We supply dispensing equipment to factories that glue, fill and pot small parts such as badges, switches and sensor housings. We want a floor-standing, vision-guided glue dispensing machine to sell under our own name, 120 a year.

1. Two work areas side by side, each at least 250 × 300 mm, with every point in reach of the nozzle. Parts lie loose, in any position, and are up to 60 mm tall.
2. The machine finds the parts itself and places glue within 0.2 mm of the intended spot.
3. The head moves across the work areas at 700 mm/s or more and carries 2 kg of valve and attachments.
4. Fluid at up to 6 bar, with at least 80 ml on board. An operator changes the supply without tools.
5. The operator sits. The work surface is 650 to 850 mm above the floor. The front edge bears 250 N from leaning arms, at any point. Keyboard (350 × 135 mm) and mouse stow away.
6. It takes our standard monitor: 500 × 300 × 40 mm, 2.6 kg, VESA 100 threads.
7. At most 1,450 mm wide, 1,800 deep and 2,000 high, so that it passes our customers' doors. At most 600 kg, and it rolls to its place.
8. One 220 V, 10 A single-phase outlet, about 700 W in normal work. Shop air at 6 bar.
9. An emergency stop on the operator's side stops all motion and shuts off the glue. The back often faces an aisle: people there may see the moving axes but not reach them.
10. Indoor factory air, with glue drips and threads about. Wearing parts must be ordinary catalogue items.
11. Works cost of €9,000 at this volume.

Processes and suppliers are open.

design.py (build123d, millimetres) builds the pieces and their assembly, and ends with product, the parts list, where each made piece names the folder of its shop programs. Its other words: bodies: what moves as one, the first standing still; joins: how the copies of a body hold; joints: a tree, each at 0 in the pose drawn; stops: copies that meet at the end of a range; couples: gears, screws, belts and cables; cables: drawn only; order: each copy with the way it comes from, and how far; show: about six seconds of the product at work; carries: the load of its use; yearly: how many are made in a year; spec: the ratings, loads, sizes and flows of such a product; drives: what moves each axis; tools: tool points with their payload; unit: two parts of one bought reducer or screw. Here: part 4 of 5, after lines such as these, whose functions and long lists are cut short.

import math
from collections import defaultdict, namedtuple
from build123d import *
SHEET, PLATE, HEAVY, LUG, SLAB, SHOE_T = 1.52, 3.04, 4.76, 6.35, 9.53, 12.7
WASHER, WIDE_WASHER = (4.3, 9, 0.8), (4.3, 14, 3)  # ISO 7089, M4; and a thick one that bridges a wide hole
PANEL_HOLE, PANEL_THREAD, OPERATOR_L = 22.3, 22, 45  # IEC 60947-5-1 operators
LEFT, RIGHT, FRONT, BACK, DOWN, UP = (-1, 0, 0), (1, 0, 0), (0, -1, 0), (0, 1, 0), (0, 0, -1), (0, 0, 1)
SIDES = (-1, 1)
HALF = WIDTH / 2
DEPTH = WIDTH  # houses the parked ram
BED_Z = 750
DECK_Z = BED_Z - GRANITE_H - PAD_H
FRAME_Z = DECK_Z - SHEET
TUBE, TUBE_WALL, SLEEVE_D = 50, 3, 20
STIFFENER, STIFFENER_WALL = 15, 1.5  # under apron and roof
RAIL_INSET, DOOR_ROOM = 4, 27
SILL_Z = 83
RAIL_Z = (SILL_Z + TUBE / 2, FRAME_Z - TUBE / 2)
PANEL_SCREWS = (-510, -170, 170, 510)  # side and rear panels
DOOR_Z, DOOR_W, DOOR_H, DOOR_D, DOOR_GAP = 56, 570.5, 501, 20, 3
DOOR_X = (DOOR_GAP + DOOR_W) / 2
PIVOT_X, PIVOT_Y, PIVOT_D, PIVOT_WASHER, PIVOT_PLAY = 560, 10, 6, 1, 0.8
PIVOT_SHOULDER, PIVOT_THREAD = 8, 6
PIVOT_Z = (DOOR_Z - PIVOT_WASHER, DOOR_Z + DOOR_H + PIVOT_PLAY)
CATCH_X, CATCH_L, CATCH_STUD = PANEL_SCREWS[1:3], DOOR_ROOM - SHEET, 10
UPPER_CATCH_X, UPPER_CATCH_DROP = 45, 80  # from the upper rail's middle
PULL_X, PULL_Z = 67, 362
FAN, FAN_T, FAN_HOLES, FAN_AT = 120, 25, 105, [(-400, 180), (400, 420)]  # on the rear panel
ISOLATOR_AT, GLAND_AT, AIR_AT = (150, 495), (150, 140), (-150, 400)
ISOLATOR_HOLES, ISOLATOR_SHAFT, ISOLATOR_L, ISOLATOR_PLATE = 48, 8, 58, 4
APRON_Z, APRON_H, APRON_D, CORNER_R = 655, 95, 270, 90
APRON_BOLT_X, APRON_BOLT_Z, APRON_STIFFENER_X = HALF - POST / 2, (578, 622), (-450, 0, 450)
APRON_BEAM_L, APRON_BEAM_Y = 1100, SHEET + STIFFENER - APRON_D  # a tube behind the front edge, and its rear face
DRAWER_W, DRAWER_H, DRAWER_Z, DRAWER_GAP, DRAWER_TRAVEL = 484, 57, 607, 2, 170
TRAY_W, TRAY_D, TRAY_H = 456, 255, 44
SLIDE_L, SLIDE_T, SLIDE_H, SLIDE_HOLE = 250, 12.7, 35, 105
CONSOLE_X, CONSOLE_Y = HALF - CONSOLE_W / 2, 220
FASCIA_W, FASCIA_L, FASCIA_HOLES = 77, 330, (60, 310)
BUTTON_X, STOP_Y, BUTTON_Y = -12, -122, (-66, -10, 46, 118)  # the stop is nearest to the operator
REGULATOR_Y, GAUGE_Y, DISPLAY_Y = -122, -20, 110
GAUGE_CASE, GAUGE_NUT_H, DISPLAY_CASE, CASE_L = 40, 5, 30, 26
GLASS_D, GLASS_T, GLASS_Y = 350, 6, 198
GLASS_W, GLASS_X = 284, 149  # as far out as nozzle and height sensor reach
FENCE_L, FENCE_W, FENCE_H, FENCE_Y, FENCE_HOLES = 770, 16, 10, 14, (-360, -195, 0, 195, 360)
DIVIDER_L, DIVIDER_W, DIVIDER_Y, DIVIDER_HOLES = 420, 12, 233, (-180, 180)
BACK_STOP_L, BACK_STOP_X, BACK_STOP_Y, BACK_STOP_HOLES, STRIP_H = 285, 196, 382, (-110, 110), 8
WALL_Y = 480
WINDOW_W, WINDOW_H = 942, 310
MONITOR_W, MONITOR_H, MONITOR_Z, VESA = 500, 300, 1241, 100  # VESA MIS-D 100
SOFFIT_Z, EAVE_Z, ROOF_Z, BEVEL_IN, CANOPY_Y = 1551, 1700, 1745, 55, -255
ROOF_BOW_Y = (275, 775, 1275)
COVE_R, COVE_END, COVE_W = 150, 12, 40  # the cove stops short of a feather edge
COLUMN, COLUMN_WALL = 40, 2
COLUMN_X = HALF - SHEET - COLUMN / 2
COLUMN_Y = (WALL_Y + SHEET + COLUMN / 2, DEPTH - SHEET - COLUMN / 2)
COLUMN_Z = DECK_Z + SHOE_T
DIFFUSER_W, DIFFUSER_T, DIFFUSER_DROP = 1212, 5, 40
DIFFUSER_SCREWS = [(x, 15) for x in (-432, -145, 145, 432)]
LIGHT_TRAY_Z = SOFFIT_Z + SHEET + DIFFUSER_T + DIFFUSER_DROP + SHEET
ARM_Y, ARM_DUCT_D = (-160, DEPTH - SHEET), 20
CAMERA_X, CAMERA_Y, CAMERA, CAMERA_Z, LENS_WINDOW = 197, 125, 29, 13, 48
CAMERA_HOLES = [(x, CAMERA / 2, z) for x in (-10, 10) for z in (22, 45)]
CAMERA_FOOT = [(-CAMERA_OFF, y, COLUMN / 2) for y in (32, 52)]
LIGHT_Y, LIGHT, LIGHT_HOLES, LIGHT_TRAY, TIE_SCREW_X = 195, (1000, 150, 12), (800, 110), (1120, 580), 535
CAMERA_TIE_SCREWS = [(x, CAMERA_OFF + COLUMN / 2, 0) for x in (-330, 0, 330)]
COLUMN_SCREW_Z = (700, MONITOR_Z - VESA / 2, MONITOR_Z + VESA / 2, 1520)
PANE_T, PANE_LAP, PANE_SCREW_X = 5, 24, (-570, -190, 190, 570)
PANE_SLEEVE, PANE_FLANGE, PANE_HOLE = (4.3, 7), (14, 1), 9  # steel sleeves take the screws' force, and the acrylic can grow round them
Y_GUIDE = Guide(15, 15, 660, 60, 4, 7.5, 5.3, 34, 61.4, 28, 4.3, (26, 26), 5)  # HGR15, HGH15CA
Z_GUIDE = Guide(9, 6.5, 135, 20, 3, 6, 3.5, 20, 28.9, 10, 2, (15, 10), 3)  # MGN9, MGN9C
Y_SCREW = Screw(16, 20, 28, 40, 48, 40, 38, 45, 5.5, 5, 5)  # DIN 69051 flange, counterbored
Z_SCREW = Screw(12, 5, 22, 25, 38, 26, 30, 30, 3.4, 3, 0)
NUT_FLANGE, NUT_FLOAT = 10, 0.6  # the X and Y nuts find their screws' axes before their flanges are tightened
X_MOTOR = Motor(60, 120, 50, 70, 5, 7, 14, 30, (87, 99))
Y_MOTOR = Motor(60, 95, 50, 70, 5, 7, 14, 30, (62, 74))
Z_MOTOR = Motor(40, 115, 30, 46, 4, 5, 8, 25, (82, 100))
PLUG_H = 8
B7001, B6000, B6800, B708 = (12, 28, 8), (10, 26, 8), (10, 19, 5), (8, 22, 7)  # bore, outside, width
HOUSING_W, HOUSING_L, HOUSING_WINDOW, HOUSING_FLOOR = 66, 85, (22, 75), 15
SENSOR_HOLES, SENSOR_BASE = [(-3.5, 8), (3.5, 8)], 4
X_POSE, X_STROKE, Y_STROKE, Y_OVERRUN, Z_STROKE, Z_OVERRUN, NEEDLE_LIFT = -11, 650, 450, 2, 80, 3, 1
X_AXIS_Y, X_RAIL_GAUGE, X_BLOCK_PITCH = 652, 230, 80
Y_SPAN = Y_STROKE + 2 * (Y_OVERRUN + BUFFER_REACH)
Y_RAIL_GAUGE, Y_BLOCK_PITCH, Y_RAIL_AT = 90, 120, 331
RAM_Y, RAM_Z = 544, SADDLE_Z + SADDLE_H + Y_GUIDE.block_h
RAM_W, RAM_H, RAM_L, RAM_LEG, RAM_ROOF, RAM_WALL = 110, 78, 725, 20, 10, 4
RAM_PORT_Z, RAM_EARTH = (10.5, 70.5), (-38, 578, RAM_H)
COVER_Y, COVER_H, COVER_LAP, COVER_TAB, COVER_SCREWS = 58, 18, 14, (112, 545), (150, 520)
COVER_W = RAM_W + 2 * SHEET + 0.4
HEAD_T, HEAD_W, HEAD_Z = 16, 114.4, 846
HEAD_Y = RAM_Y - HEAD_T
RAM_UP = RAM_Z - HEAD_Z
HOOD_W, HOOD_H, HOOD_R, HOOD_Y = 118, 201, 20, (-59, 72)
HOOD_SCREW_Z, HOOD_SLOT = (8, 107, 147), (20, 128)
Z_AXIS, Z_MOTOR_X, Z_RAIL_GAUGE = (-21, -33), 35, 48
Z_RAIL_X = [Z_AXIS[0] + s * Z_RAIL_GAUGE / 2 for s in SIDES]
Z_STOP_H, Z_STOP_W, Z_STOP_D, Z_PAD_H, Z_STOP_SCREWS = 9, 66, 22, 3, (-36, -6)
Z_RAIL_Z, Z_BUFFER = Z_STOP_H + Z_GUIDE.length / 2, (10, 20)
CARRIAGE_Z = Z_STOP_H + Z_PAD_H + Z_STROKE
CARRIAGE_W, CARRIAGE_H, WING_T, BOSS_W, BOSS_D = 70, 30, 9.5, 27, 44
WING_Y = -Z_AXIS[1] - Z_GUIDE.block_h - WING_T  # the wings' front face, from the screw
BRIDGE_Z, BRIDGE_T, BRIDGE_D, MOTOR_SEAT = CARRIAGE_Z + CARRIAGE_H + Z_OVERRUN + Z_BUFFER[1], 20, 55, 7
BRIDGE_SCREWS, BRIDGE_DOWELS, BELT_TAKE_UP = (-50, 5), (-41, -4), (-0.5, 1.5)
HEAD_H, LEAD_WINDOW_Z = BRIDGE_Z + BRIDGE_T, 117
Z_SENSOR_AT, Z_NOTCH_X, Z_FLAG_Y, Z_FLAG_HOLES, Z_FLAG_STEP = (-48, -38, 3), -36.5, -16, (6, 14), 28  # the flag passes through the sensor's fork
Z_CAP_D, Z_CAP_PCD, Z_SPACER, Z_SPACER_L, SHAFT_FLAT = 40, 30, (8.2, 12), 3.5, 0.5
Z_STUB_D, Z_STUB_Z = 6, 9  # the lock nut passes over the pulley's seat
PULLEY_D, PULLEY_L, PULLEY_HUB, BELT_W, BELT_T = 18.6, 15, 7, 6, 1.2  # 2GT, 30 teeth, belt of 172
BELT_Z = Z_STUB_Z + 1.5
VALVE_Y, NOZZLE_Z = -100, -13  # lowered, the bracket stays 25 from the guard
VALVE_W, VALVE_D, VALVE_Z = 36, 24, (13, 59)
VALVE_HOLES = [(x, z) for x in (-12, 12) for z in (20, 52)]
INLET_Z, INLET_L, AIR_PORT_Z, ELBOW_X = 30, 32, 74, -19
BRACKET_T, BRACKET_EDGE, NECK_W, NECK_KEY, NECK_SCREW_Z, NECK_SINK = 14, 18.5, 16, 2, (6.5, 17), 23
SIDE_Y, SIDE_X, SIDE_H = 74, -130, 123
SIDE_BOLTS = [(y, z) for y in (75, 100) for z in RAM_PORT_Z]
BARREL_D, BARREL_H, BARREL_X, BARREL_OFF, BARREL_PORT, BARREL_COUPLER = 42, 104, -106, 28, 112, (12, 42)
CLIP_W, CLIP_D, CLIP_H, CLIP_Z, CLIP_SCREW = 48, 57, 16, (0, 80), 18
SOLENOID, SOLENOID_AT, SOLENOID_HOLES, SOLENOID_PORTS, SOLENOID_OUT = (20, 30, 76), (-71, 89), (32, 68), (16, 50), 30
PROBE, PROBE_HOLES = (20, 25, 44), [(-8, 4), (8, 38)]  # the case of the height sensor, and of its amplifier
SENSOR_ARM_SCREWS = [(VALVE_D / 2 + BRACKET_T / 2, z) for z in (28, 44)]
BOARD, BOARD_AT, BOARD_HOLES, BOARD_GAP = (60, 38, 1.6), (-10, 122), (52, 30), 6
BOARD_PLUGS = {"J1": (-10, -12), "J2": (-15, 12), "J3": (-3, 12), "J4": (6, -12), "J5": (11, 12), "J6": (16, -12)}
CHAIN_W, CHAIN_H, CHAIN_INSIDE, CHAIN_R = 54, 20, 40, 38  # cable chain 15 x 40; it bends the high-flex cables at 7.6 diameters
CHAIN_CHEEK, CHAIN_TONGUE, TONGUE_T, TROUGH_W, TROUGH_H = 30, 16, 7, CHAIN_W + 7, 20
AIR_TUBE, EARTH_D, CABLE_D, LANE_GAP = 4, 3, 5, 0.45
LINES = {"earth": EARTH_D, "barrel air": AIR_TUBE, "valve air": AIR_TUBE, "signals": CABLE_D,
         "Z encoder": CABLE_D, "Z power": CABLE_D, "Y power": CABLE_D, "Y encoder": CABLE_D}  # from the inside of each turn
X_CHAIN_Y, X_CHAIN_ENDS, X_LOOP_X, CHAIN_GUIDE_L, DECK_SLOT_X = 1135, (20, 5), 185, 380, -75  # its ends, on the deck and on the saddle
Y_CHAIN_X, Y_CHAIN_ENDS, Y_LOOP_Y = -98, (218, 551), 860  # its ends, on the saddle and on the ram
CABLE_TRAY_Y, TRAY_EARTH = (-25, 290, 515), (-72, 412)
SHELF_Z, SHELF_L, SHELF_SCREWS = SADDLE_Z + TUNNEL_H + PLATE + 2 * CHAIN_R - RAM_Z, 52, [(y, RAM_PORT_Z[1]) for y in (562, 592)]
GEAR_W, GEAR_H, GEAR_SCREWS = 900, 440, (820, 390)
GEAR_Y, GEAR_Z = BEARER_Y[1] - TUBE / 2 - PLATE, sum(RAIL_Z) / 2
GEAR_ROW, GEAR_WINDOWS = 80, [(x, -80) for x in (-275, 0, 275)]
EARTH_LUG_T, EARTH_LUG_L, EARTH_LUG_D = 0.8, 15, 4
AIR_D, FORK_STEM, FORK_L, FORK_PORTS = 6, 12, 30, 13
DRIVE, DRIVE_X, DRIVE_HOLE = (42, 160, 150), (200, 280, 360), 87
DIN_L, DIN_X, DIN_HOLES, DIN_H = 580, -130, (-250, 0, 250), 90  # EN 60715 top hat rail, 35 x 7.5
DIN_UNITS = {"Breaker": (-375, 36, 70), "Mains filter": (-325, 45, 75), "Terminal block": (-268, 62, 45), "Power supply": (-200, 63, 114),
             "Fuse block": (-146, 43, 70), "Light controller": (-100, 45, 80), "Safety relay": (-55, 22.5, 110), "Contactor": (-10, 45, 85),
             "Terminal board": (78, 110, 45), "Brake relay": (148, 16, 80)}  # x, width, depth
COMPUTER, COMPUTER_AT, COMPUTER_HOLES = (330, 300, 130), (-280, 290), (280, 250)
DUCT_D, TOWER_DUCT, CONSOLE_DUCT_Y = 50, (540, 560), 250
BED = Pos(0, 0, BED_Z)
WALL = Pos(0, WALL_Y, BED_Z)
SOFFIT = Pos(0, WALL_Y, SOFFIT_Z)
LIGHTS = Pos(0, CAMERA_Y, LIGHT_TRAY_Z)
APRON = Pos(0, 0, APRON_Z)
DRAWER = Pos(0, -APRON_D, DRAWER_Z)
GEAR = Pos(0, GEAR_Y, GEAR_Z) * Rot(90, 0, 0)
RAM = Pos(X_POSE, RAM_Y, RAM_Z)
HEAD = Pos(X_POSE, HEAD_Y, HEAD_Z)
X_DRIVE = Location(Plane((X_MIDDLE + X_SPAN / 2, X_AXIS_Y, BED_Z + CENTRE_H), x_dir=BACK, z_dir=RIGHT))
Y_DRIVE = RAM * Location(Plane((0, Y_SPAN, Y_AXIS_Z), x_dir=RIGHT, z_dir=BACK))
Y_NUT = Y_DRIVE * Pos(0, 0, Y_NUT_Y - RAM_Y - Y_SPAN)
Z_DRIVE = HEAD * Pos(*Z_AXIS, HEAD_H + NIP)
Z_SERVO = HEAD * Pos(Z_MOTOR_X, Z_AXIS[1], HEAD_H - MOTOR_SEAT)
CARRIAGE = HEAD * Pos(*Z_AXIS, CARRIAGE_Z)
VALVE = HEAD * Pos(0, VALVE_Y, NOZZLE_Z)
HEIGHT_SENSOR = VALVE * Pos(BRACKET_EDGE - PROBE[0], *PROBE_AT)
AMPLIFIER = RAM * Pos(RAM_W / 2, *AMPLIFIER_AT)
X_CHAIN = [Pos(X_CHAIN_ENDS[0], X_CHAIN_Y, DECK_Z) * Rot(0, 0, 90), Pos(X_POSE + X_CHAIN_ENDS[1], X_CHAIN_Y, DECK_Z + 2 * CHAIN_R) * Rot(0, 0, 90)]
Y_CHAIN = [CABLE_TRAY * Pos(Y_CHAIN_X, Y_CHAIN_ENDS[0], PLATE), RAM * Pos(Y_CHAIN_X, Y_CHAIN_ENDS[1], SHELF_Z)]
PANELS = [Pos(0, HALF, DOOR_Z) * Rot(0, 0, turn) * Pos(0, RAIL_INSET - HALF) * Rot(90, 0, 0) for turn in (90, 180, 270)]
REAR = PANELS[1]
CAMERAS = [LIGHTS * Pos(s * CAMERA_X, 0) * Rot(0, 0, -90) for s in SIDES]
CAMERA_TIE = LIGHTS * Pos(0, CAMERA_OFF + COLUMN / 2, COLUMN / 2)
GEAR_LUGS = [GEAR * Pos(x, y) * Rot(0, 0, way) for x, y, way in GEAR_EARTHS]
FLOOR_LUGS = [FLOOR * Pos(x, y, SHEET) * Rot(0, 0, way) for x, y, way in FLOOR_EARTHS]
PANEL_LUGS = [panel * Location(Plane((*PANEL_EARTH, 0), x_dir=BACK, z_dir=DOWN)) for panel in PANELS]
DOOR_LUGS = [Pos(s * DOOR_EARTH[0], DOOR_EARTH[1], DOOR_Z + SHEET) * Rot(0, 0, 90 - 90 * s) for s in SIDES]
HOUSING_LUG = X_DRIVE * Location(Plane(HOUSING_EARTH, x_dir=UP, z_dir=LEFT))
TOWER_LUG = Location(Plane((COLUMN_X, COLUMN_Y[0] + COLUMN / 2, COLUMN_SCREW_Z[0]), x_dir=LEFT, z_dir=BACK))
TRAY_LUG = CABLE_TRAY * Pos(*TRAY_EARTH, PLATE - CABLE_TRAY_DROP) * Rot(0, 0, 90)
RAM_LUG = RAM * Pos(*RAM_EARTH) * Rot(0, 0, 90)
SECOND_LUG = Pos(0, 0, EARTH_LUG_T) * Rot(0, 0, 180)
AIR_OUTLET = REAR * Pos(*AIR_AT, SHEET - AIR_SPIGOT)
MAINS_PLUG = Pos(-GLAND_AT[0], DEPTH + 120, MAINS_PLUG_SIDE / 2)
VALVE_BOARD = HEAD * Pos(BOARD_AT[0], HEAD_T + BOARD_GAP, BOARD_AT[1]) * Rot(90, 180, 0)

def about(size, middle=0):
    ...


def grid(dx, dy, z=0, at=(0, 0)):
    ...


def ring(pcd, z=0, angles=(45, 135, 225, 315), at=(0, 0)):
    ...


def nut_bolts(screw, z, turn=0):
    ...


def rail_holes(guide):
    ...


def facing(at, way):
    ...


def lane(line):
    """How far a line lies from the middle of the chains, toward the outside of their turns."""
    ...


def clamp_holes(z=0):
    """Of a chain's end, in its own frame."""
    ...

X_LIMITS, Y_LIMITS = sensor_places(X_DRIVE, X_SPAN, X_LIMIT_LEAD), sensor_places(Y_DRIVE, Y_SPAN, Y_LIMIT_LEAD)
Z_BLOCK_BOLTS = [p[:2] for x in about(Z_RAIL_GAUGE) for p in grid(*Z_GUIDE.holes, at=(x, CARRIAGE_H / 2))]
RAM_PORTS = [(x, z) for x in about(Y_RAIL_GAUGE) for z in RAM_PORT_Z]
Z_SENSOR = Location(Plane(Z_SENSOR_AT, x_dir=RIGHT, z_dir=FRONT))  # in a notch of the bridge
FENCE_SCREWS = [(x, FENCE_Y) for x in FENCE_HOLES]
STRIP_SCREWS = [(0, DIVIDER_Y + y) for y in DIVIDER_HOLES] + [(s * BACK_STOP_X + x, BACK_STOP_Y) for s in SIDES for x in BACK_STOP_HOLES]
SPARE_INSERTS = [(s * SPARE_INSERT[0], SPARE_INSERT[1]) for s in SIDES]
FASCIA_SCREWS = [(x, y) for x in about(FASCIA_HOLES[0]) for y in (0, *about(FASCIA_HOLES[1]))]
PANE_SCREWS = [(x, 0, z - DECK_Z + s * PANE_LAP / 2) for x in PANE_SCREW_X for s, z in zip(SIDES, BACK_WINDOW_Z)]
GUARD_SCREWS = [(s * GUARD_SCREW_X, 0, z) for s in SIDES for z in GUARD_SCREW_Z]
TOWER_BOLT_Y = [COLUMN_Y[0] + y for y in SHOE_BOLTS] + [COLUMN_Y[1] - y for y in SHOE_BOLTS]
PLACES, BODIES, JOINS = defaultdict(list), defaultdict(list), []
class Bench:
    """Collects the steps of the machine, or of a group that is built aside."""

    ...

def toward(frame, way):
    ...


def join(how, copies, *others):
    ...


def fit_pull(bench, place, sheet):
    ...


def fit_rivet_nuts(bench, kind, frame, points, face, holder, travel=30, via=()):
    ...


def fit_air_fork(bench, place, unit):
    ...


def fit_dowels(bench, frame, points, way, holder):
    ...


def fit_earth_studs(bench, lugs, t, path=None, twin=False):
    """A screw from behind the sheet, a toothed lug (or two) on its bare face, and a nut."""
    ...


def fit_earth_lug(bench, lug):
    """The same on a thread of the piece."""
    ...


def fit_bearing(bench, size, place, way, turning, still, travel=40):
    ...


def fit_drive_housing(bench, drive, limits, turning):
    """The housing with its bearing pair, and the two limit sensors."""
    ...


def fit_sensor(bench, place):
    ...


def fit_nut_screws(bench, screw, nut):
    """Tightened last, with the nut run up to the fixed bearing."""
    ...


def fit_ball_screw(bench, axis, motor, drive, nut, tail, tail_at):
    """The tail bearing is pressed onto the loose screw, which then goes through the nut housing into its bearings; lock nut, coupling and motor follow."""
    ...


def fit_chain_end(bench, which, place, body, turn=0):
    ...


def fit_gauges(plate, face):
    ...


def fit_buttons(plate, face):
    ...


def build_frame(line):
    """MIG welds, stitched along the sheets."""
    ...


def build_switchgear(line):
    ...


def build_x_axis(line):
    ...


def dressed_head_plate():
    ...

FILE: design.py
def build_y_axis(line):
    ram = Bench("ram", "ram")
    ram.put("Ram", RAM)
    ram.put("Y rail", [RAM * Pos(x, Y_RAIL_AT) * Rot(0, 180, 0) for x in about(Y_RAIL_GAUGE)], DOWN)
    ram.screw("Cap screw M4x20", RAM, [(x, Y_RAIL_AT + y, Y_GUIDE.sink_h - Y_GUIDE.h) for x in about(Y_RAIL_GAUGE) for y in rail_holes(Y_GUIDE)], DOWN)
    fit_drive_housing(ram, Y_DRIVE, Y_LIMITS, "y screw")
    line.take(ram, BACK, 800)  # the left rail lies on its shoulder; the right one is eased from below, run in and tightened
    line.body = "ram"
    fit_ball_screw(line, "Y", Y_MOTOR, Y_DRIVE, Y_NUT, 6800, Y_SPAN + B6800[2])
    line.take(dressed_head_plate(), FRONT)
    line.screw("Cap screw M5x20", HEAD, [(x, 6, RAM_UP + z) for x, z in RAM_PORTS], FRONT)
    fit_nut_screws(line, Y_SCREW, Y_NUT)
    shelf = Bench("chain bracket", "ram")
    shelf.put("Chain bracket", RAM)
    fit_rivet_nuts(shelf, "Plate", Y_CHAIN[1], clamp_holes(), UP, "Chain bracket-1")
    line.take(shelf, LEFT)
    line.locked_screw("Button screw M4x10", RAM, [(-RAM_W / 2 - PLATE, *p) for p in SHELF_SCREWS], LEFT)
    fit_chain_end(line, "moving", Y_CHAIN[1], "ram")
    fit_earth_lug(line, RAM_LUG)
    line.put("Ram cover", RAM * Pos(0, 0, RAM_H))
    for s in SIDES:
        line.locked_screw("Button screw M4x8", RAM, [(s * COVER_W / 2, y, RAM_PORT_Z[1]) for y in COVER_SCREWS], (s, 0, 0))
    line.put("Ram end cap", RAM * Pos(0, RAM_L), BACK)
    line.locked_screw("Cap screw M5x12", RAM, [(x, RAM_L + PLATE, z) for x, z in RAM_PORTS], BACK)
    line.put("Sensor amplifier", AMPLIFIER, RIGHT)
    line.screw("Cap screw M3x25", AMPLIFIER, [(PROBE[0], *p) for p in PROBE_HOLES], RIGHT)


def build_z_axis(line):
    rails = [HEAD * Pos(x, 0, Z_RAIL_Z) * Rot(90, 0, 0) for x in Z_RAIL_X]
    line.put("Z rail", rails, FRONT)
    line.screw("Cap screw M3x8", HEAD, [(x, Z_GUIDE.sink_h - Z_GUIDE.h, Z_RAIL_Z + z) for x in Z_RAIL_X for z in rail_holes(Z_GUIDE)], FRONT)
    stop = line.put("Z stop", HEAD * Pos(Z_AXIS[0], 0), FRONT)
    line.screw("Cap screw M3x30", HEAD, [(x, -Z_STOP_D, Z_STOP_H / 2) for x in Z_STOP_SCREWS], FRONT)
    join("glue", line.put("Z pad", [HEAD * facing((x, Z_AXIS[1] + WING_Y + WING_T / 2 - 1, Z_STOP_H), DOWN) for x in Z_RAIL_X]), *stop)
    line.put("Z block", [rail * Pos(0, CARRIAGE_Z + CARRIAGE_H / 2 - Z_RAIL_Z) for rail in rails], body="slide")
    fit_dowels(line, HEAD, [(x, 0, BRIDGE_Z + BRIDGE_T / 2) for x in BRIDGE_DOWELS], FRONT, ["Head plate-1"])
    drive = Bench("z drive", "ram")
    drive.put("Z bridge", HEAD * Pos(0, 0, BRIDGE_Z))
    fit_sensor(drive, HEAD * Pos(0, 0, BRIDGE_Z) * Z_SENSOR)
    for k in (2, 1):
        fit_bearing(drive, 708, Z_DRIVE * Pos(0, 0, -k * B708[2]), UP, "z screw", "ram")
    drive.put("Z bearing cap", Z_DRIVE)
    drive.screw("Cap screw M3x8", Z_DRIVE, ring(Z_CAP_PCD, PLATE), UP)
    drive.unit([("Z motor", Z_SERVO), ("Z rotor", Z_SERVO, "z rotor")], DOWN, 60)
    drive.screw("Cap screw M4x20", Z_SERVO, ring(Z_MOTOR.pcd, -Z_MOTOR.flange), DOWN)
    for piece, z in (("Washer", MOTOR_SEAT), ("Stop nut", MOTOR_SEAT + WASHER[2])):
        drive.put(piece, [Z_SERVO * Pos(*p) for p in ring(Z_MOTOR.pcd, z)], UP, 30)
    slide = Bench("z slide", "slide")
    slide.put("Z carriage", CARRIAGE)
    slide.unit([("Z screw", Z_DRIVE, "z screw"), ("Z nut", CARRIAGE * Pos(0, 0, CARRIAGE_H) * Rot(180, 0, 90))])
    slide.screw("Cap screw M3x16", CARRIAGE, nut_bolts(Z_SCREW, CARRIAGE_H + NUT_FLANGE, 90), UP)
    slide.put("Z buffer", CARRIAGE * Pos(Z_RAIL_GAUGE / 2, WING_Y + WING_T / 2, CARRIAGE_H))
    drive.take(slide, DOWN)
    drive.put("Z spacer", Z_DRIVE, body="z screw")
    drive.put("Z lock nut", Z_DRIVE * Pos(0, 0, Z_SPACER_L), body="z screw")
    belt = Bench("belt drive", "ram")
    pulleys = {"Screw pulley": ("z screw", Z_DRIVE * Pos(0, 0, Z_STUB_Z + PULLEY_L) * Rot(0, 180, 0), Z_STUB_D),
               "Pulley": ("z rotor", Z_DRIVE * Pos(Z_MOTOR_X - Z_AXIS[0], 0, BELT_Z - PULLEY_HUB - 0.5), Z_MOTOR.shaft)}
    for piece, (body, place, _) in pulleys.items():
        belt.put(piece, place, body=body)
    belt.steps.append({"put": [belt.copy("Belt", Z_DRIVE * Pos(0, 0, BELT_Z))], "in_place": "wound"})
    drive.take(belt, UP, 40)
    for body, place, bore in pulleys.values():
        drive.screw("Set screw M4x6", place, [(0, SHAFT_FLAT - bore / 2 - 6, PULLEY_HUB / 2)], FRONT, body)
    line.take(drive, FRONT)  # with the motor's plugs latched; their leads pass the head plate's window
    line.screw("Cap screw M4x25", HEAD, [(x, HEAD_T, BRIDGE_Z + BRIDGE_T / 2) for x in BRIDGE_SCREWS], BACK)
    line.screw("Cap screw M3x12", CARRIAGE, [(x, WING_Y, z) for x, z in Z_BLOCK_BOLTS], FRONT, "slide")
    line.put("Z flag", CARRIAGE, FRONT, 40, "slide")
    line.screw("Button screw M3x6", CARRIAGE, [(-BOSS_W / 2 - SHEET, Z_FLAG_Y, z) for z in Z_FLAG_HOLES], LEFT, "slide")


def build_head(line):
    side, bracket = Bench("barrel bracket", "ram"), HEAD * Pos(0, SIDE_Y)
    side.put("Barrel bracket", bracket)
    barrel = bracket * Pos(BARREL_X, -BARREL_OFF)
    side.put("Barrel clip", [barrel * Pos(0, 0, z) for z in CLIP_Z], FRONT)
    side.locked_screw("Button screw M4x10", bracket, [(BARREL_X + s * CLIP_SCREW, PLATE, z + CLIP_H / 2) for s in SIDES for z in CLIP_Z], BACK)
    side.put("Solenoid valve", bracket * Pos(SOLENOID_AT[0], 0, SOLENOID_AT[1]), FRONT)
    side.screw("Cap screw M3x8", bracket, [(SOLENOID_AT[0], PLATE, SOLENOID_AT[1] + z) for z in SOLENOID_HOLES], BACK)
    line.take(side, LEFT)
    line.locked_screw("Button screw M4x10", RAM, [(-RAM_W / 2 - PLATE, *p) for p in SIDE_BOLTS], LEFT)
    hood = Bench("hood", "ram")  # TIG welds, ground flush
    hood.put("Hood wrap", HEAD)
    for piece, y, way in (("Hood rib", HEAD_T / 2, BACK), ("Hood face", HOOD_Y[0], FRONT), ("Hood back", HOOD_Y[1] - SHEET, BACK)):
        join("weld", hood.put(piece, HEAD * Pos(0, y), way), "Hood wrap-1")
    line.take(hood, UP, 220)
    for s in SIDES:
        line.locked_screw("Cap screw M4x8", HEAD, [(s * HOOD_W / 2, HEAD_T / 2, HOOD_SCREW_Z[0])], (s, 0, 0))
        line.put("Thumb screw", HEAD * facing((s * HOOD_W / 2, HEAD_T / 2, HOOD_SCREW_Z[1]), (s, 0, 0)), (s, 0, 0), 20)
        line.locked_screw("Button screw M4x8", HEAD, [(s * HOOD_W / 2, HEAD_T / 2, HOOD_SCREW_Z[2])], (s, 0, 0))
    line.put("Barrel", barrel)
    line.put("Barrel screw", [barrel * facing((0, -BARREL_D / 2 - 10, z + CLIP_H / 2), FRONT) for z in CLIP_Z], FRONT, 30)
    line.body = "slide"
    line.put("Valve bracket", VALVE, FRONT)
    line.screw("Cap screw M4x20", VALVE, [(Z_AXIS[0], VALVE_D / 2 + NECK_SINK, CARRIAGE_Z - NOZZLE_Z + z) for z in NECK_SCREW_Z], FRONT)
    line.unit([(f"Valve {part}", VALVE) for part in ("body", "nozzle", "inlet", "elbow")] + [("Valve needle", VALVE, "needle")], FRONT)
    line.screw("Cap screw M3x35", VALVE, [(x, -VALVE_D / 2, z) for x, z in VALVE_HOLES], FRONT)
    probe = Bench("height sensor", "slide")
    probe.put("Sensor arm", VALVE)
    probe.put("Height sensor", HEIGHT_SENSOR, LEFT, 40)
    probe.screw("Cap screw M3x25", HEIGHT_SENSOR, [(0, *p) for p in PROBE_HOLES], LEFT)
    line.take(probe, RIGHT, 60)
    line.screw("Cap screw M4x12", VALVE, [(BRACKET_EDGE + HEAVY, *p) for p in SENSOR_ARM_SCREWS], RIGHT)
    line.body = "frame"


def fit_cameras(tower, way_out):
    for hand, place in zip(("left", "right"), CAMERAS):
        fit_rivet_nuts(tower, "Column", place, CAMERA_FOOT, RIGHT, "Camera tie-1", via=way_out)
        camera = Bench(f"{hand} camera")
        camera.put("Camera bracket", place)
        camera.put("Camera", place)
        camera.screw("Button screw M3x6", place * Pos(0, PLATE), CAMERA_HOLES, BACK)
        camera.unit([(part, place * Pos(0, 0, CAMERA_Z)) for part in ("Lens", "Lens glass")], DOWN)
        tower.take(camera, way_out)
        tower.screw("Button screw M4x12", place * Pos(PLATE, 0), CAMERA_FOOT, RIGHT, via=way_out)


def light_tray():
    lights = Bench("light tray")
    lights.put("Light tray", LIGHTS)
    for s in SIDES:
        lights.put("Led panel", LIGHTS * Pos(0, s * LIGHT_Y, -SHEET), DOWN)
        lights.locked_screw("Button screw M4x8", LIGHTS, grid(*LIGHT_HOLES, at=(0, s * LIGHT_Y)), UP)
    lights.put("Diffuser pillar", [LIGHTS * Pos(*p, -SHEET - DIFFUSER_DROP) for p in DIFFUSER_SCREWS], DOWN)
    lights.locked_screw("Button screw M4x8", LIGHTS, [(*p, 0) for p in DIFFUSER_SCREWS], UP)
    return lights


def build_tower(line):
    """The tubes are MIG welded; the skin is TIG welded and ground flush."""
    tower, columns, arms = Bench("tower"), [], []
    for s in SIDES:
        for y, turn in zip(COLUMN_Y, (0, 180)):
            shoe = tower.put("Shoe", Pos(s * COLUMN_X, y, DECK_Z) * Rot(0, 0, turn))
            columns += tower.put("Column", Pos(s * COLUMN_X, y, COLUMN_Z))
            join("weld", shoe, columns[-1])
        arms += tower.put("Canopy arm", Pos(s * COLUMN_X, ARM_Y[0], LIGHT_TRAY_Z - COLUMN / 2))
        join("weld", arms[-1:], *columns[-2:])
    ties = tower.put("Canopy tie", [Pos(0, y, LIGHT_TRAY_Z + COLUMN / 2) for y in (*about(2 * LIGHT_Y, CAMERA_Y), COLUMN_Y[1] - COLUMN)])
    join("weld", ties + tower.put("Camera tie", CAMERA_TIE), *arms)
    join("weld", tower.put("Wall", WALL, FRONT, 700), columns[0], columns[2])
    join("weld", tower.put("Window liner", WALL * Pos(0, SHEET, WINDOW_H), BACK, 900), "Wall-1")
    join("weld", tower.put("Canopy rim", SOFFIT, FRONT, 800), "Wall-1")
    for s, hand, arm, pair in zip(SIDES, ("Left", "Right"), arms, (columns[:2], columns[2:])):
        side = tower.put("Tower side", SOFFIT * Pos(s * (HALF - SHEET / 2), 0), (s, 0, 0))
        join("weld", side, "Wall-1", arm, *pair)
        cheek = tower.put("Gusset cheek", SOFFIT * Pos(s * (HALF - COVE_W + SHEET / 2), 0), FRONT, 800)
        join("weld", cheek, "Wall-1", "Canopy rim-1")
        join("weld", tower.put("Gusset cove", SOFFIT * Pos(s * (HALF - COVE_W / 2), -COVE_R, -COVE_R), FRONT, 800), *side, *cheek)
        join("weld", tower.put(f"{hand} gusset web", SOFFIT * Pos(s * (HALF - COVE_W), 0), FRONT, 800), "Wall-1", *cheek)
    join("weld", tower.put("Canopy band", SOFFIT, FRONT, 800), "Canopy rim-1", "Tower side-1", "Tower side-2", *arms)
    lid, roof = Bench("roof"), Pos(0, CANOPY_Y + CORNER_R, ROOF_Z)
    lid.put("Roof", roof)
    join("weld", lid.put("Roof bow", [Pos(0, y, ROOF_Z - SHEET - STIFFENER / 2) for y in ROOF_BOW_Y], DOWN), "Roof-1")
    tower.take(lid, UP)
    join("weld", ["Roof-1"], "Canopy band-1", "Tower side-1", "Tower side-2")
    join("weld", tower.put("Roof corner", [roof * Pos(s * (HALF - CORNER_R), 0) * Rot(0, 0, 225 + 45 * s) for s in SIDES]), "Roof-1", "Canopy band-1")
    # After coating, the canopy is fitted out from below and the wall from behind.
    below, behind = [(0, 0, -300), (0, -800, 0)], [(0, 200, 0), (0, 0, -800)]
    for column, place, heights in zip(columns, PLACES["Column"], (COLUMN_SCREW_Z[1:3], COLUMN_SCREW_Z, COLUMN_SCREW_Z[:3], COLUMN_SCREW_Z)):
        fit_rivet_nuts(tower, "Column", place, [(0, COLUMN / 2, z - COLUMN_Z) for z in heights], BACK, column, via=() if column in columns[1::2] else behind)
    tower.put("Earth lug", TOWER_LUG, [(0, 20, 0), *behind])
    tower.screw("Button screw M4x12", TOWER_LUG, [(0, 0, EARTH_LUG_T)], UP, via=behind)
    for z, way in ((LIGHT_TRAY_Z - COLUMN_WALL, 1), (LIGHT_TRAY_Z - COLUMN, -1)):
        tower.put("Arm grommet", Pos(-COLUMN_X, TOWER_DUCT[1], z), [(0, 0, 20 * way), (150, 0, 0), (0, 0, -1000)])
    for s, tie in zip(SIDES, ties):
        fit_rivet_nuts(tower, "Column", LIGHTS, [(x, s * LIGHT_Y, 0) for x in about(2 * TIE_SCREW_X)], DOWN, tie, via=below)
    fit_rivet_nuts(tower, "Column", LIGHTS, CAMERA_TIE_SCREWS, DOWN, "Camera tie-1", via=below)
    fit_cameras(tower, below)
    tower.take(light_tray(), below)
    tower.screw("Button screw M4x12", LIGHTS * Pos(0, 0, -SHEET), grid(2 * TIE_SCREW_X, 2 * LIGHT_Y) + CAMERA_TIE_SCREWS, DOWN)
    diffuser = Pos(0, CAMERA_Y, SOFFIT_Z + SHEET)
    tower.put("Diffuser", diffuser, BACK, 1600)
    tower.screw("Button screw M4x10", diffuser, [(*p, 0) for p in DIFFUSER_SCREWS], DOWN)
    screen, strap = Bench("monitor"), Pos(0, WALL_Y + SHEET + COLUMN, MONITOR_Z)
    screen.put("Monitor", strap * Pos(0, -COLUMN))
    screen.put("Monitor strap", strap, BACK)
    screen.locked_screw("Button screw M4x8", strap, [(x, SHEET, z) for x, z, _ in grid(VESA, VESA)], BACK)
    tower.take(screen, behind)
    tower.screw("Button screw M4x12", strap, [(x, SHEET, z) for x, z, _ in grid(2 * COLUMN_X, VESA)], BACK, via=behind)
    line.put("Deck grommet", [Pos(s * TOWER_DUCT[0], y, FRAME_Z) for s in SIDES for y in (CONSOLE_DUCT_Y, TOWER_DUCT[1])])
    line.take(tower, UP, 450)
    for s in SIDES:
        line.screw("Cap screw M12x65", Pos(0, 0, FRAME_Z - TUBE), [(s * COLUMN_X, y, 0) for y in TOWER_BOLT_Y], DOWN, via=[(s * 100, 0, 0)])
    line.screw("Button screw M4x12", WALL, GUARD_SCREWS, FRONT)
    for piece, y in (("Wide washer", 2 * SHEET), ("Stop nut", 2 * SHEET + WIDE_WASHER[2])):
        line.put(piece, [WALL * facing((x, y, z), BACK) for x, _, z in GUARD_SCREWS], [(0, 30, 0), (0, 0, 150), (0, 900, 0)])
    back, place = Bench("tower back"), Pos(0, DEPTH, DECK_Z)
    back.put("Tower back", place)
    fit_rivet_nuts(back, "Sheet", place, PANE_SCREWS, BACK, "Tower back-1")
    back.put("Back pane", place, BACK)
    back.put("Pane sleeve", [place * Pos(0, PANE_T) * facing(p, BACK) for p in PANE_SCREWS], BACK, 20)
    back.screw("Button screw M4x16", place * Pos(0, PANE_T + PANE_FLANGE[1]), PANE_SCREWS, BACK)
    line.take(back, BACK)
    line.screw("Button screw M4x12", Pos(0, DEPTH), [(s * COLUMN_X, 0, z) for s in SIDES for z in COLUMN_SCREW_Z], BACK)


def build_bed(line):
    line.put("Fence", BED * Pos(0, FENCE_Y))
    line.screw("Button screw M4x16", BED, [(*p, FENCE_H) for p in FENCE_SCREWS], UP)
    line.put("Divider", BED * Pos(0, DIVIDER_Y) * Rot(0, 0, 90), [(0, 0, 30), (0, -500, 0)])
    line.put("Back stop", [BED * Pos(s * BACK_STOP_X, BACK_STOP_Y) for s in SIDES])
    line.screw("Button screw M4x16", BED, [(*p, STRIP_H) for p in STRIP_SCREWS], UP)
    join("rests", line.put("Glass", [BED * Pos(s * GLASS_X, GLASS_Y) for s in SIDES], UP, 40), "Granite-1")
    line.screw("Button screw M4x8", BED, [(*p, 0) for p in SPARE_INSERTS], UP)
    for k, (s, piece, fit_devices) in enumerate(zip(SIDES, ("Gauge plate", "Button plate"), (fit_gauges, fit_buttons))):
        plate, place = Bench(piece.lower()), BED * Pos(s * CONSOLE_X, CONSOLE_Y)
        line.put("Console", BED * Pos(s * CONSOLE_X, 0), [(0, -3, 0), (0, 0, 130), (0, -500, 0)])
        fit_rivet_nuts(line, "Sheet", place, [(x, 0, 0) for x in about(FASCIA_HOLES[0])], UP, f"Console-{k + 1}")
        plate.put(piece, place)
        fit_devices(plate, place * Pos(0, 0, SHEET))
        line.take(plate, UP)
        line.screw("Button screw M4x12", place, [(*p, SHEET) for p in FASCIA_SCREWS], UP, via=[(0, 0, 50), (0, -400, 0)])


def build_cabinet(line):
    line.put("Door catch", [facing((x, DOOR_ROOM, RAIL_Z[0]), FRONT) for x in CATCH_X], FRONT, 40)
    bar = Pos(0, DOOR_ROOM, RAIL_Z[1])
    line.put("Catch bar", bar, FRONT, 40)
    line.screw("Cap screw M5x16", bar, [(x, -HEAVY, 0) for x in CATCH_X], FRONT)
    line.put("Upper catch", [bar * facing((s * UPPER_CATCH_X, -HEAVY, -UPPER_CATCH_DROP), FRONT) for s in SIDES], FRONT, 40)
    for s, hand, lug in zip(SIDES, ("Left", "Right"), DOOR_LUGS):
        door = Bench(f"{hand.lower()} door", f"{hand.lower()} door")
        leaf = door.put(f"{hand} door", Pos(s * DOOR_X, 0, DOOR_Z + DOOR_H / 2))
        pads = [Location(Plane((s * PIVOT_X, PIVOT_Y, z), x_dir=(s, 0, 0), z_dir=(0, 0, s))) for z in about(DOOR_H - 2 * SHEET - PLATE, DOOR_Z + DOOR_H / 2)]
        join("weld", door.put("Pivot pad", pads, BACK, 40), *leaf)
        fit_earth_studs(door, [lug], SHEET)
        fit_pull(door, Pos(s * PULL_X, 0, PULL_Z) * Rot(90, 0, 90 * s), *leaf)
        pivots = [Pos(s * PIVOT_X, PIVOT_Y, z) * Rot(turn, 0, 0) for z, turn in zip(PIVOT_Z, (0, 180))]
        line.put("Pivot washer", pivots[0], FRONT, 40)
        line.take(door, FRONT)
        for pivot in pivots:
            line.put("Pivot screw", pivot * Pos(0, 0, PIVOT_SHOULDER), [toward(pivot, (0, 0, 200)), (0, 200, 0), (s * 200, 0, 0)])
    apron = Bench("apron")  # TIG welds, ground flush
    apron.put("Apron top", APRON)
    join("weld", apron.put("Apron band", APRON, FRONT, 300), "Apron top-1")
    join("weld", apron.put("Apron mount", [APRON * Pos(s * APRON_BOLT_X, -SHEET) for s in SIDES], DOWN), "Apron top-1", "Apron band-1")
    under_top = APRON * Pos(0, 0, -SHEET - STIFFENER / 2)
    join("weld", apron.put("Apron beam", under_top * Pos(0, APRON_BEAM_Y - STIFFENER / 2), DOWN), "Apron top-1", "Apron band-1")
    join("weld", apron.put("Apron stiffener", [under_top * Pos(x, 0) for x in APRON_STIFFENER_X], DOWN), "Apron top-1", "Apron beam-1")
    slides = [DRAWER * Pos(s * (TRAY_W / 2 + SLIDE_T), APRON_D / 2) for s in SIDES]
    ribs = [slide * Pos(0, 0, APRON_Z - SHEET - DRAWER_Z) * Rot(0, 0, a) for slide, a in zip(slides, (180, 0))]
    join("weld", apron.put("Apron rib", ribs, DOWN), "Apron top-1", "Apron beam-1")
    drawer = Bench("drawer", "drawer")
    drawer.put("Drawer tray", DRAWER)
    join("weld", drawer.put("Drawer front", DRAWER, FRONT), "Drawer tray-1")
    fit_pull(drawer, DRAWER * Rot(90, 0, 0), "Drawer front-1")
    for s, slide in zip(SIDES, slides):
        place = slide * Rot(0, 90 + 90 * s, 0)
        drawer.unit([("Slide track", place, "frame"), ("Slide runner", place)], (s, 0, 0), 30)
        drawer.locked_screw("Button screw M4x6", place, [(SLIDE_T + SHEET, y, 0) for y in about(2 * SLIDE_HOLE)], RIGHT)
    floor = DRAWER * Pos(0, 100, SHEET - TRAY_H / 2)
    join("rests", drawer.put("Keyboard", floor * Pos(-40, 0)) + drawer.put("Mouse", floor * Pos(180, 0)), "Drawer tray-1")
    apron.take(drawer, FRONT, 300)
    for s, slide in zip(SIDES, slides):
        apron.locked_screw("Button screw M4x6", slide, [(s * SHEET, y, 0) for y in about(2 * SLIDE_HOLE)], (s, 0, 0))
    line.take(apron, FRONT)
    line.screw("Cap screw M6x20", Pos(0, -SHEET - LUG), [(s * APRON_BOLT_X, 0, z) for s in SIDES for z in APRON_BOLT_Z], FRONT)
    rear = Bench("rear panel")
    rear.put("Rear panel", REAR)
    rear.put("Fan", [REAR * Pos(*at) for at in FAN_AT], FRONT)
    rear.screw("Button screw M4x35", REAR, [p for at in FAN_AT for p in grid(FAN_HOLES, FAN_HOLES, SHEET, at)], UP)
    rear.put("Stop nut", [REAR * facing(p, DOWN) for at in FAN_AT for p in grid(FAN_HOLES, FAN_HOLES, -FAN_T, at)], FRONT, 30)
    rear.put("Isolator", REAR * Pos(*ISOLATOR_AT), FRONT)
    rear.put("Isolator handle", REAR * Pos(*ISOLATOR_AT, SHEET), BACK)
    rear.screw("Button screw M4x12", REAR, grid(ISOLATOR_HOLES, ISOLATOR_HOLES, SHEET + ISOLATOR_PLATE, ISOLATOR_AT), UP)
    rear.put("Gland", REAR * Pos(*GLAND_AT, SHEET), BACK)
    rear.put("Gland nut", REAR * Pos(*GLAND_AT, -5), FRONT)
    rear.put("Filter regulator", REAR * Pos(*AIR_AT, SHEET), BACK)
    rear.locked_screw("Button screw M4x8", REAR, [(x, AIR_AT[1], 0) for x in about(30, AIR_AT[0])], DOWN)
    fit_air_fork(rear, AIR_OUTLET, "Filter regulator-1")
    for hand, place, lug in zip(("right", "rear", "left"), PANELS, PANEL_LUGS):
        panel = rear if hand == "rear" else Bench(f"{hand} panel")
        if panel is not rear:
            panel.put("Side panel", place)
        fit_earth_studs(panel, [lug], SHEET)
        line.take(panel, toward(place, UP))
        line.screw("Button screw M5x12", place, [(x, z - DOOR_Z, SHEET) for x in PANEL_SCREWS for z in RAIL_Z], UP)
    line.put("Mains plug", MAINS_PLUG)


LINE = Bench("machine")
for build in (build_frame, build_switchgear, build_x_axis, build_y_axis, build_z_axis, build_head, build_tower, build_bed, build_cabinet):
    build(LINE)


def copies(piece, shape):
    return [place * shape for place in PLACES[piece]]


# ================================================================ wiring and air lines
CABLES = []
POWER, SIGNAL, MAINS, EARTH, AIR, HOSE = "black rubber", "dark grey plastic", "brown plastic", "green plastic", "#2a3550 plastic", "#c9c6cc plastic"
TWIN = ((-1, "red plastic"), (1, "black plastic"))  # plus and minus, side by side


def leg(body, d, *corners):
    """Points with their directions along a run of straights, whose corners are bent at over three diameters."""
    corners = [Vector(c) for c in corners]
    ways = [(b - a).normalized() for a, b in zip(corners, corners[1:])]
    points = [(corners[0], ways[0])]
    for corner, before, after in zip(corners[1:], ways, ways[1:]):
        cut = 3.4 * d * math.tan(math.radians(before.get_angle(after) / 2))
        points += [(corner - before * cut, before), (corner + after * cut, after)]
    return [[body, [round(v, 2) for v in point], [round(v, 4) for v in way]] for point, way in points + [(corners[-1], ways[-1])]]


def trail(start, *moves):
    """Corners from start; each move sets the coordinates that it names."""
    corners = [dict(zip("xyz", start))]
    for move in moves:
        corners.append(corners[-1] | move)
    return [tuple(corner.values()) for corner in corners]


def cable(d, finish, *legs):
    CABLES.append({"d": d, "finish": finish, "through": sum(legs, [])})


def lead(body, d, finish, start, *moves):
    cable(d, finish, leg(body, d, *trail(start, *moves)))


def spot(frame, *point):
    return (frame * Pos(*point)).position


def terminal(unit, edge, x=0, out=22):
    """A terminal on the upper (1) or lower (-1) edge of a unit on the rail."""
    return spot(GEAR, DIN_UNITS[unit][0] + x, GEAR_ROW + edge * DIN_H / 2, out)


def drive_socket(axis, edge, x=0, out=110):
    return spot(GEAR, DRIVE_X["ZYX".index(axis)] + x, GEAR_ROW + edge * DRIVE[1] / 2, out)


def jumper(d, finish, a, b, z):
    """From terminal to terminal, by way of the height z."""
    lead("frame", d, finish, a, dict(z=z), dict(x=b.X, y=b.Y), dict(z=b.Z))


def in_chain(end, line, y):
    """Where a line lies on a chain's end. y runs from the last pivot to the clamp."""
    return spot(end, lane(line) * (1 if end in X_CHAIN else -1), y, TONGUE_T + LINES[line] / 2)


def chain_run(chain, bodies, loop, line, before, after):
    """The legs of a line that rolls in a chain: the corners before it, the loop, and the corners after it."""
    lower, upper = (in_chain(end, line, -reach) for end, reach in zip(chain, loop))
    return leg(bodies[0], LINES[line], *before, lower) + leg(bodies[1], LINES[line], upper, *after)


def ram_run(line):
    """The corners from the Y chain's moving end up the ram's side, onto its roof, and on to the line's plug."""
    roof, rear, start = RAM_Z + RAM_H, HEAD_Y + SIDE_Y, in_chain(Y_CHAIN[1], line, CHAIN_CHEEK)
    climb = lambda y: (dict(y=y), dict(x=X_POSE - RAM_W / 2 - CABLE_D, z=start.Z + 10), dict(z=roof + 10))
    if line.startswith("Y"):
        socket = spot(Y_DRIVE, 0, -Y_MOTOR.side / 2 - PLUG_H, HOUSING_L + Y_MOTOR.plugs[line == "Y encoder"])
        return trail(start, *climb(socket.Y), dict(x=socket.X), dict(z=socket.Z))
    lug, trunk = lug_tip(RAM_LUG), board_plug("J1")
    air = spot(HEAD, SOLENOID_AT[0] - 2, SIDE_Y, SOLENOID_AT[1] + SOLENOID_PORTS[0])
    coupler = spot(HEAD, BARREL_X, SIDE_Y - BARREL_OFF + BARREL_COUPLER[1], BARREL_PORT)
    to_motor = lambda s: (dict(y=rear - 5), dict(x=X_POSE + Z_MOTOR_X + 4 * s, y=rear - 45, z=HEAD_Z + LEAD_WINDOW_Z),
                          dict(y=HEAD_Y + Z_AXIS[1] + (Z_MOTOR.side + PLUG_H) / 2), dict(z=Z_SERVO.position.Z - Z_MOTOR.plugs[0] + 7))
    turn, x, onward = {
        "earth": (640, RAM_EARTH[0], [dict(y=lug.Y)]),
        "barrel air": (646, -30, [dict(y=rear + 45), dict(x=coupler.X, z=coupler.Z), dict(y=coupler.Y)]),
        "valve air": (652, -22, [dict(y=rear + 22), dict(x=air.X, z=air.Z), dict(y=air.Y)]),
        "signals": (659, trunk.X - X_POSE, [dict(y=rear - 8), dict(y=rear - 34, z=trunk.Z), dict(y=trunk.Y)]),
        "Z encoder": (666, 21, to_motor(-1)),
        "Z power": (673, 39, to_motor(1))}[line]
    settle = dict(y=RAM_Y + turn - 20), dict(y=RAM_Y + turn - 40, z=lug.Z if line == "earth" else roof + 6)
    return trail(start, *climb(RAM_Y + turn), dict(x=X_POSE + x), *settle, *onward)

def wire_chains():
    """Each line comes up through the deck, and runs uncut through both chains to its plug. Only the earth stops at the tray's stud."""
    x_loop = (X_LOOP_X - X_CHAIN_ENDS[0], X_LOOP_X - X_POSE - X_CHAIN_ENDS[1])
    y_loop = [end.position.Y - Y_LOOP_Y for end in Y_CHAIN]
    step, window = X_AXIS_Y + CABLE_TRAY_Y[1], GEAR_Z + GEAR_WINDOWS[0][1]
    sources = {"earth": terminal("Terminal block", -1, 25), "signals": terminal("Terminal board", -1), "Z encoder": drive_socket("Z", -1, -8),
               "Z power": drive_socket("Z", -1, 8), "Y power": drive_socket("Y", -1, 8), "Y encoder": drive_socket("Y", -1, -8)}
    feeds = {line: [source, dict(z=window + lane(line))] for line, source in sources.items()}
    feeds["barrel air"] = [fork_port(DISPLAY_Y, 1), dict(z=AIR_RUN_Z), dict(x=-TOWER_DUCT[0] - 7, y=CONSOLE_DUCT_Y + 6), dict(z=560), dict(x=-GEAR_W / 2 - 30, z=400, y=CONSOLE_DUCT_Y + 100)]
    feeds["valve air"] = [spot(AIR_OUTLET, -FORK_PORTS / 2, 0, -FORK_L)]
    for line, d in LINES.items():
        deck, low, high = (in_chain(end, line, CHAIN_CHEEK) for end in (*X_CHAIN, Y_CHAIN[0]))
        feed = trail(*feeds[line], dict(y=deck.Y), dict(x=DECK_SLOT_X), dict(z=deck.Z))
        climb = [(high.X, step + 20, high.Z)]
        if line == "earth":
            near, far = lug_tip(TRAY_LUG), lug_tip(TRAY_LUG * SECOND_LUG)
            cable(d, EARTH, chain_run(X_CHAIN, ("frame", "saddle"), x_loop, line, feed, trail(low, dict(x=near.X), dict(y=near.Y + 22), dict(y=near.Y + 6, z=near.Z), dict(y=near.Y))[1:]))
            cable(d, EARTH, chain_run(Y_CHAIN, ("saddle", "ram"), y_loop, line, [far, far + (0, -12, 0), *climb], ram_run(line)))
        else:
            lower = chain_run(X_CHAIN, ("frame", "saddle"), x_loop, line, feed, [(high.X, low.Y, low.Z), (high.X, step + 135, low.Z), *climb, in_chain(Y_CHAIN[0], line, -y_loop[0])])
            cable(d, AIR if "air" in line else POWER if "power" in line else SIGNAL, lower, leg("ram", d, in_chain(Y_CHAIN[1], line, -y_loop[1]), *ram_run(line)))
    cheek = (CHAIN_W - CHAIN_INSIDE) / 2
    for chain, bodies, loop in ((X_CHAIN, ("frame", "saddle"), x_loop), (Y_CHAIN, ("saddle", "ram"), y_loop)):
        for x, z, _ in grid(CHAIN_W - cheek, CHAIN_H - cheek, at=(0, CHAIN_H / 2)):
            cable(cheek, "black plastic", leg(bodies[0], cheek, spot(chain[0], x, 0, z), spot(chain[0], x, -loop[0], z)),
                  leg(bodies[1], cheek, spot(chain[1], x, -loop[1], CHAIN_H - z), spot(chain[1], x, 0, CHAIN_H - z)))


def board_plug(name):
    return spot(VALVE_BOARD, *BOARD_PLUGS[name], BOARD[2])


def wire_ram():
    roof, rear, plug = RAM_Z + RAM_H, HEAD_Y + SIDE_Y, {name: board_plug(name) for name in BOARD_PLUGS}
    far, near = (place.position for place in Y_LIMITS)
    lead("ram", 2, SIGNAL, far, dict(z=roof + 13), dict(x=X_POSE - 12, y=far.Y - 60), dict(y=far.Y - 100, z=roof + 6), dict(y=rear - 10),
         dict(x=plug["J6"].X, y=plug["J6"].Y + 12, z=plug["J6"].Z), dict(y=plug["J6"].Y))
    lead("ram", 2, SIGNAL, near, dict(z=roof + 6), dict(x=X_POSE + 12, y=near.Y - 6), dict(x=plug["J4"].X, y=plug["J4"].Y + 10, z=plug["J4"].Z), dict(y=plug["J4"].Y))
    home = spot(HEAD * Pos(0, 0, BRIDGE_Z) * Z_SENSOR, 0, 12, SENSOR_BASE / 2)
    lead("ram", 2, SIGNAL, home, dict(z=HEAD_Z + HEAD_H + 5), dict(y=rear - 30), dict(x=plug["J3"].X, z=plug["J3"].Z), dict(y=plug["J3"].Y))
    coil = spot(HEAD, SOLENOID_AT[0] - 2, SIDE_Y, SOLENOID_AT[1] + SOLENOID_PORTS[1])
    for s, finish in TWIN:
        lead("ram", 1.6, finish, coil + (s, 0, 0), dict(y=rear + 12 - s), dict(z=roof + 13), dict(x=plug["J2"].X - s), dict(y=rear - 16), dict(z=plug["J2"].Z), dict(y=plug["J2"].Y))
    lead("ram", 4, SIGNAL, spot(AMPLIFIER, PROBE[0] / 2, 6, PROBE[2]), dict(z=roof + 13), dict(x=X_POSE + 12), dict(y=rear - 22), dict(x=plug["J5"].X, y=rear - 30, z=plug["J5"].Z), dict(y=plug["J5"].Y))
    # The pale hose, the valve's air tube and the height sensor's lead bow forward, with slack for the whole Z stroke.
    outlet, inlet = spot(HEAD, BARREL_X, SIDE_Y - BARREL_OFF - 15, BARREL_PORT), spot(VALVE, -VALVE_W / 2 - INLET_L, 0, INLET_Z)
    cable(6, HOSE, [["ram", outlet, FRONT], ["ram", spot(HEAD, -112, -80, 114), (-0.1, -1, -0.1)], ["slide", spot(HEAD, -128, -150, 72), (0, -0.2, -1)],
                    ["slide", spot(HEAD, -98, -116, 24), (1, 0.8, -0.4)], ["slide", inlet, RIGHT]])
    outlet, elbow = spot(HEAD, SOLENOID_AT[0], SIDE_Y - SOLENOID[1] - 8, SOLENOID_AT[1] + SOLENOID_OUT), spot(VALVE, ELBOW_X, 0, AIR_PORT_Z + 5)
    cable(AIR_TUBE, AIR, [["ram", outlet, FRONT], ["ram", outlet + (-8, -50, 2), FRONT], ["ram", spot(HEAD, -68, -120, 126), (0.2, -1, 0)], ["slide", spot(HEAD, -42, -160, 130), RIGHT],
                          ["slide", spot(HEAD, ELBOW_X, -120, 122), (0, 1, -0.5)], ["slide", elbow, DOWN]])
    cable(4, SIGNAL, [["ram", spot(AMPLIFIER, PROBE[0] / 2, -PROBE[1] / 2, PROBE[2] / 2), FRONT], ["ram", spot(HEAD, 64, -70, 62), FRONT], ["slide", spot(HEAD, 50, -150, 100), (-0.4, -0.3, 1)],
                      ["slide", spot(HEAD, 24, -140, 128), LEFT], ["slide", spot(HEIGHT_SENSOR, PROBE[0] / 2, 0, PROBE[2]), DOWN]])


def operator_foot(side, y):
    return spot(BED, side * CONSOLE_X + BUTTON_X * (side > 0), CONSOLE_Y + y, SHEET - OPERATOR_L)


def fork_port(y, side):
    return operator_foot(-1, y) + (side * FORK_PORTS / 2, 0, -FORK_L)


def wire_power():
    window, above, below = GEAR_Z + GEAR_WINDOWS[0][1], GEAR_Z + GEAR_ROW + DRIVE[1] / 2 + 25, GEAR_Z
    gland, inlet = spot(REAR, *GLAND_AT, 0), terminal("Terminal block", -1, -12)
    lead("frame", 9, POWER, MAINS_PLUG.position, dict(y=DEPTH + 70), dict(z=gland.Z), dict(y=DEPTH - 90), dict(x=inlet.X, z=window - 8), dict(y=inlet.Y), dict(z=inlet.Z))
    for s, end in zip(SIDES, (terminal("Terminal block", -1, -2), terminal("Breaker", -1, 8))):
        lead("frame", 7, POWER, spot(REAR, ISOLATOR_AT[0] + 10 * s, ISOLATOR_AT[1], -ISOLATOR_L), dict(y=DEPTH - 130), dict(x=end.X, z=window + 8), dict(y=end.Y), dict(z=end.Z))
    jumper(5, MAINS, terminal("Breaker", 1), terminal("Mains filter", 1), above - 30)
    jumper(5, MAINS, terminal("Mains filter", -1, -5), terminal("Terminal block", -1, -24), below)
    jumper(5, MAINS, terminal("Terminal block", 1, 10), terminal("Power supply", 1, -15), above - 30)
    jumper(5, MAINS, terminal("Terminal block", 1, -10), terminal("Contactor", 1, -10), above - 15)
    for k, axis in enumerate("ZYX"):
        jumper(5, MAINS, terminal("Contactor", 1, 10, 36 + 14 * k), drive_socket(axis, 1, -8, 36 + 14 * k), above)
        jumper(6, SIGNAL, terminal("Terminal board", 1, 40 - 20 * k), drive_socket(axis, 1), above + 8 + 7 * k)
    jumper(5, SIGNAL, terminal("Power supply", -1, 0, 50), terminal("Fuse block", -1, 0, 50), below + 12)
    for k, (unit, x) in enumerate((("Light controller", 0), ("Safety relay", -5), ("Terminal board", -49))):
        jumper(4, SIGNAL, terminal("Fuse block", -1, 15 - 6 * k), terminal(unit, -1, x), below + 12 - 8 * k)
    jumper(4, SIGNAL, terminal("Safety relay", -1, 5, 30), terminal("Terminal board", -1, -40, 30), below - 12)
    jumper(4, SIGNAL, terminal("Safety relay", -1, 4, 50), terminal("Contactor", -1, 0, 50), below + 12)
    torque_off = [terminal("Safety relay", 1, 0, 92), *(drive_socket(axis, 1, x, 92) for axis in "ZYX" for x in (-12, 12))]
    for a, b in zip(torque_off[::2], torque_off[1::2]):
        jumper(3, SIGNAL, a, b, above - 8)
    jumper(3, SIGNAL, terminal("Safety relay", -1, 0, 64), terminal("Brake relay", -1, -3, 64), below + 14)
    jumper(3, SIGNAL, drive_socket("Z", 1, -14, 66), terminal("Brake relay", 1, 0, 66), above - 12)
    jumper(3, SIGNAL, terminal("Brake relay", -1, 3, 45), drive_socket("Z", -1, 8, 98), below - 20)
    for k, at in enumerate(FAN_AT):
        for s, finish in TWIN:
            fan = spot(REAR, at[0] + s, at[1] + FAN / 2, -20)
            lead("frame", 1.6, finish, terminal("Fuse block", -1, s - 8 - 6 * k), dict(z=window + 28 + 4 * k - s), dict(x=s - 200 - 6 * k),
                 dict(y=700 + 20 * k + s), dict(x=fan.X), dict(y=fan.Y, z=fan.Z + 36), dict(z=fan.Z))
    for d, finish, start, x in ((6, POWER, terminal("Terminal block", -1, 8), 10), (8, SIGNAL, terminal("Terminal board", -1, -25), 130)):
        socket = computer_socket(x)
        lead("frame", d, finish, start, dict(z=socket.Z), dict(x=socket.X, y=socket.Y + 60), dict(y=socket.Y))


def lug_tip(place):
    return spot(place, EARTH_LUG_L, 0, (EARTH_LUG_D + EARTH_LUG_T) / 2)


def wire_earth():
    """From the main earth terminal to the gear plate, and from there a branch each to the rear panel, the X drive, the tower and the frame."""
    to_block, to_rear, to_bed, to_floor, to_tower = map(lug_tip, GEAR_LUGS)
    rear, floor, bed, tower = map(lug_tip, (PANEL_LUGS[1], FLOOR_LUGS[2], HOUSING_LUG, TOWER_LUG))
    lead("frame", 3, EARTH, to_rear, dict(z=to_rear.Z - 5), dict(y=to_rear.Y - 12, z=to_rear.Z - 25), dict(z=GEAR_Z + GEAR_WINDOWS[0][1] - 20), dict(y=rear.Y), dict(z=rear.Z))
    lead("frame", 3, EARTH, terminal("Terminal block", -1, 23, 8), dict(y=to_block.Y, z=to_block.Z))
    lead("frame", 3, EARTH, to_bed, dict(x=to_bed.X + 15), dict(x=TOWER_DUCT[0] + 12, y=TOWER_DUCT[1] - 10), dict(z=bed.Z), dict(x=bed.X + 40, y=bed.Y), dict(x=bed.X))
    lead("frame", 3, EARTH, to_tower, dict(x=to_tower.X + 15), dict(x=TOWER_DUCT[0] + 3, y=TOWER_DUCT[1] - 16), dict(z=tower.Z), dict(x=tower.X - 20, y=tower.Y), dict(x=tower.X))
    for s, frame, panel in zip((1, -1), map(lug_tip, FLOOR_LUGS[3:]), map(lug_tip, PANEL_LUGS[::2])):
        lead("frame", 3, EARTH, frame, dict(x=frame.X + 20 * s), dict(z=panel.Z + 120), dict(x=panel.X), dict(z=panel.Z))
    lead("frame", 3, EARTH, to_floor, dict(z=floor.Z), dict(y=floor.Y))
    for s, body, door, frame in zip(SIDES, ("left door", "right door"), map(lug_tip, DOOR_LUGS), map(lug_tip, FLOOR_LUGS)):
        cable(3, EARTH, leg(body, 3, *trail(door, dict(x=door.X + 15 * s), dict(z=120))),
              leg("frame", 3, *trail((s * (PIVOT_X - 30), 60, 230), dict(y=frame.Y), dict(z=frame.Z), dict(x=frame.X))))


def computer_socket(x):
    return Vector(COMPUTER_AT[0] + x, COMPUTER_AT[1] + COMPUTER[1] / 2, SILL_Z + COMPUTER[2] - 40)


def wire_deck():
    """The X axis and the consoles, through the deck's grommets."""
    duct_x, duct_y = TOWER_DUCT
    for k, (finish, back) in enumerate(zip((POWER, SIGNAL), X_MOTOR.plugs)):
        socket, y = drive_socket("X", -1, 8 - 16 * k), duct_y + 12
        lead("frame", 6, finish, spot(X_DRIVE, 0, X_MOTOR.side / 2 + PLUG_H, HOUSING_L + back), dict(z=BED_Z + 100), dict(x=duct_x + 10 * k, y=y), dict(z=socket.Z - 30 - 10 * k), dict(x=socket.X, y=socket.Y), dict(z=socket.Z))
    for s, place in zip((1, -1), X_LIMITS):
        start, end = place.position + (0, 6.5, 2), terminal("Terminal board", 1, -30 + 6 * s, 12)
        lead("frame", 2, SIGNAL, start, dict(y=start.Y + 14), dict(x=s * (duct_x - 14)), dict(y=duct_y, z=BED_Z - 30), dict(z=FRAME_Z - TUBE - 14), dict(x=end.X, y=end.Y), dict(z=end.Z))
    for k, (y, lane) in enumerate(zip((*BUTTON_Y, STOP_Y), ((-2, 0), (0, 10), (-14, 0), (12, 2), (-12, -6)))):
        end = terminal("Safety relay", 1, 0, 20 * k) if y in (BUTTON_Y[-1], STOP_Y) else terminal("Terminal board", 1, -50 + 4 * k, 28)
        lead("frame", 4, SIGNAL, operator_foot(1, y), dict(z=DECK_Z + 20 + 6 * k), dict(x=duct_x + lane[0], y=CONSOLE_DUCT_Y + lane[1]), dict(z=FRAME_Z - TUBE - 6 - 5 * k), dict(x=end.X, y=end.Y), dict(z=end.Z))
    regulator, display, supply = operator_foot(-1, REGULATOR_Y), operator_foot(-1, DISPLAY_Y), spot(AIR_OUTLET, FORK_PORTS / 2, 0, -FORK_L)
    lead("frame", AIR_TUBE, AIR, regulator + (FORK_PORTS / 2, 0, 0), dict(z=AIR_RUN_Z), dict(x=10 - duct_x, y=CONSOLE_DUCT_Y - 8), dict(z=supply.Z), dict(y=DEPTH - 120), dict(x=supply.X), dict(y=supply.Y))
    jumper(AIR_TUBE, AIR, regulator + (-FORK_PORTS / 2, 0, 0), fork_port(GAUGE_Y, -1), AIR_RUN_Z)
    jumper(AIR_TUBE, AIR, fork_port(GAUGE_Y, 1), fork_port(DISPLAY_Y, -1), AIR_RUN_Z + 6)
    end = terminal("Terminal board", 1, -44, 20)
    lead("frame", 4, SIGNAL, display + (10, -11, OPERATOR_L - CASE_L), dict(z=DECK_Z + 40), dict(x=10 - duct_x, y=CONSOLE_DUCT_Y + 10), dict(z=FRAME_Z - TUBE - 10), dict(x=end.X, y=end.Y), dict(z=end.Z))
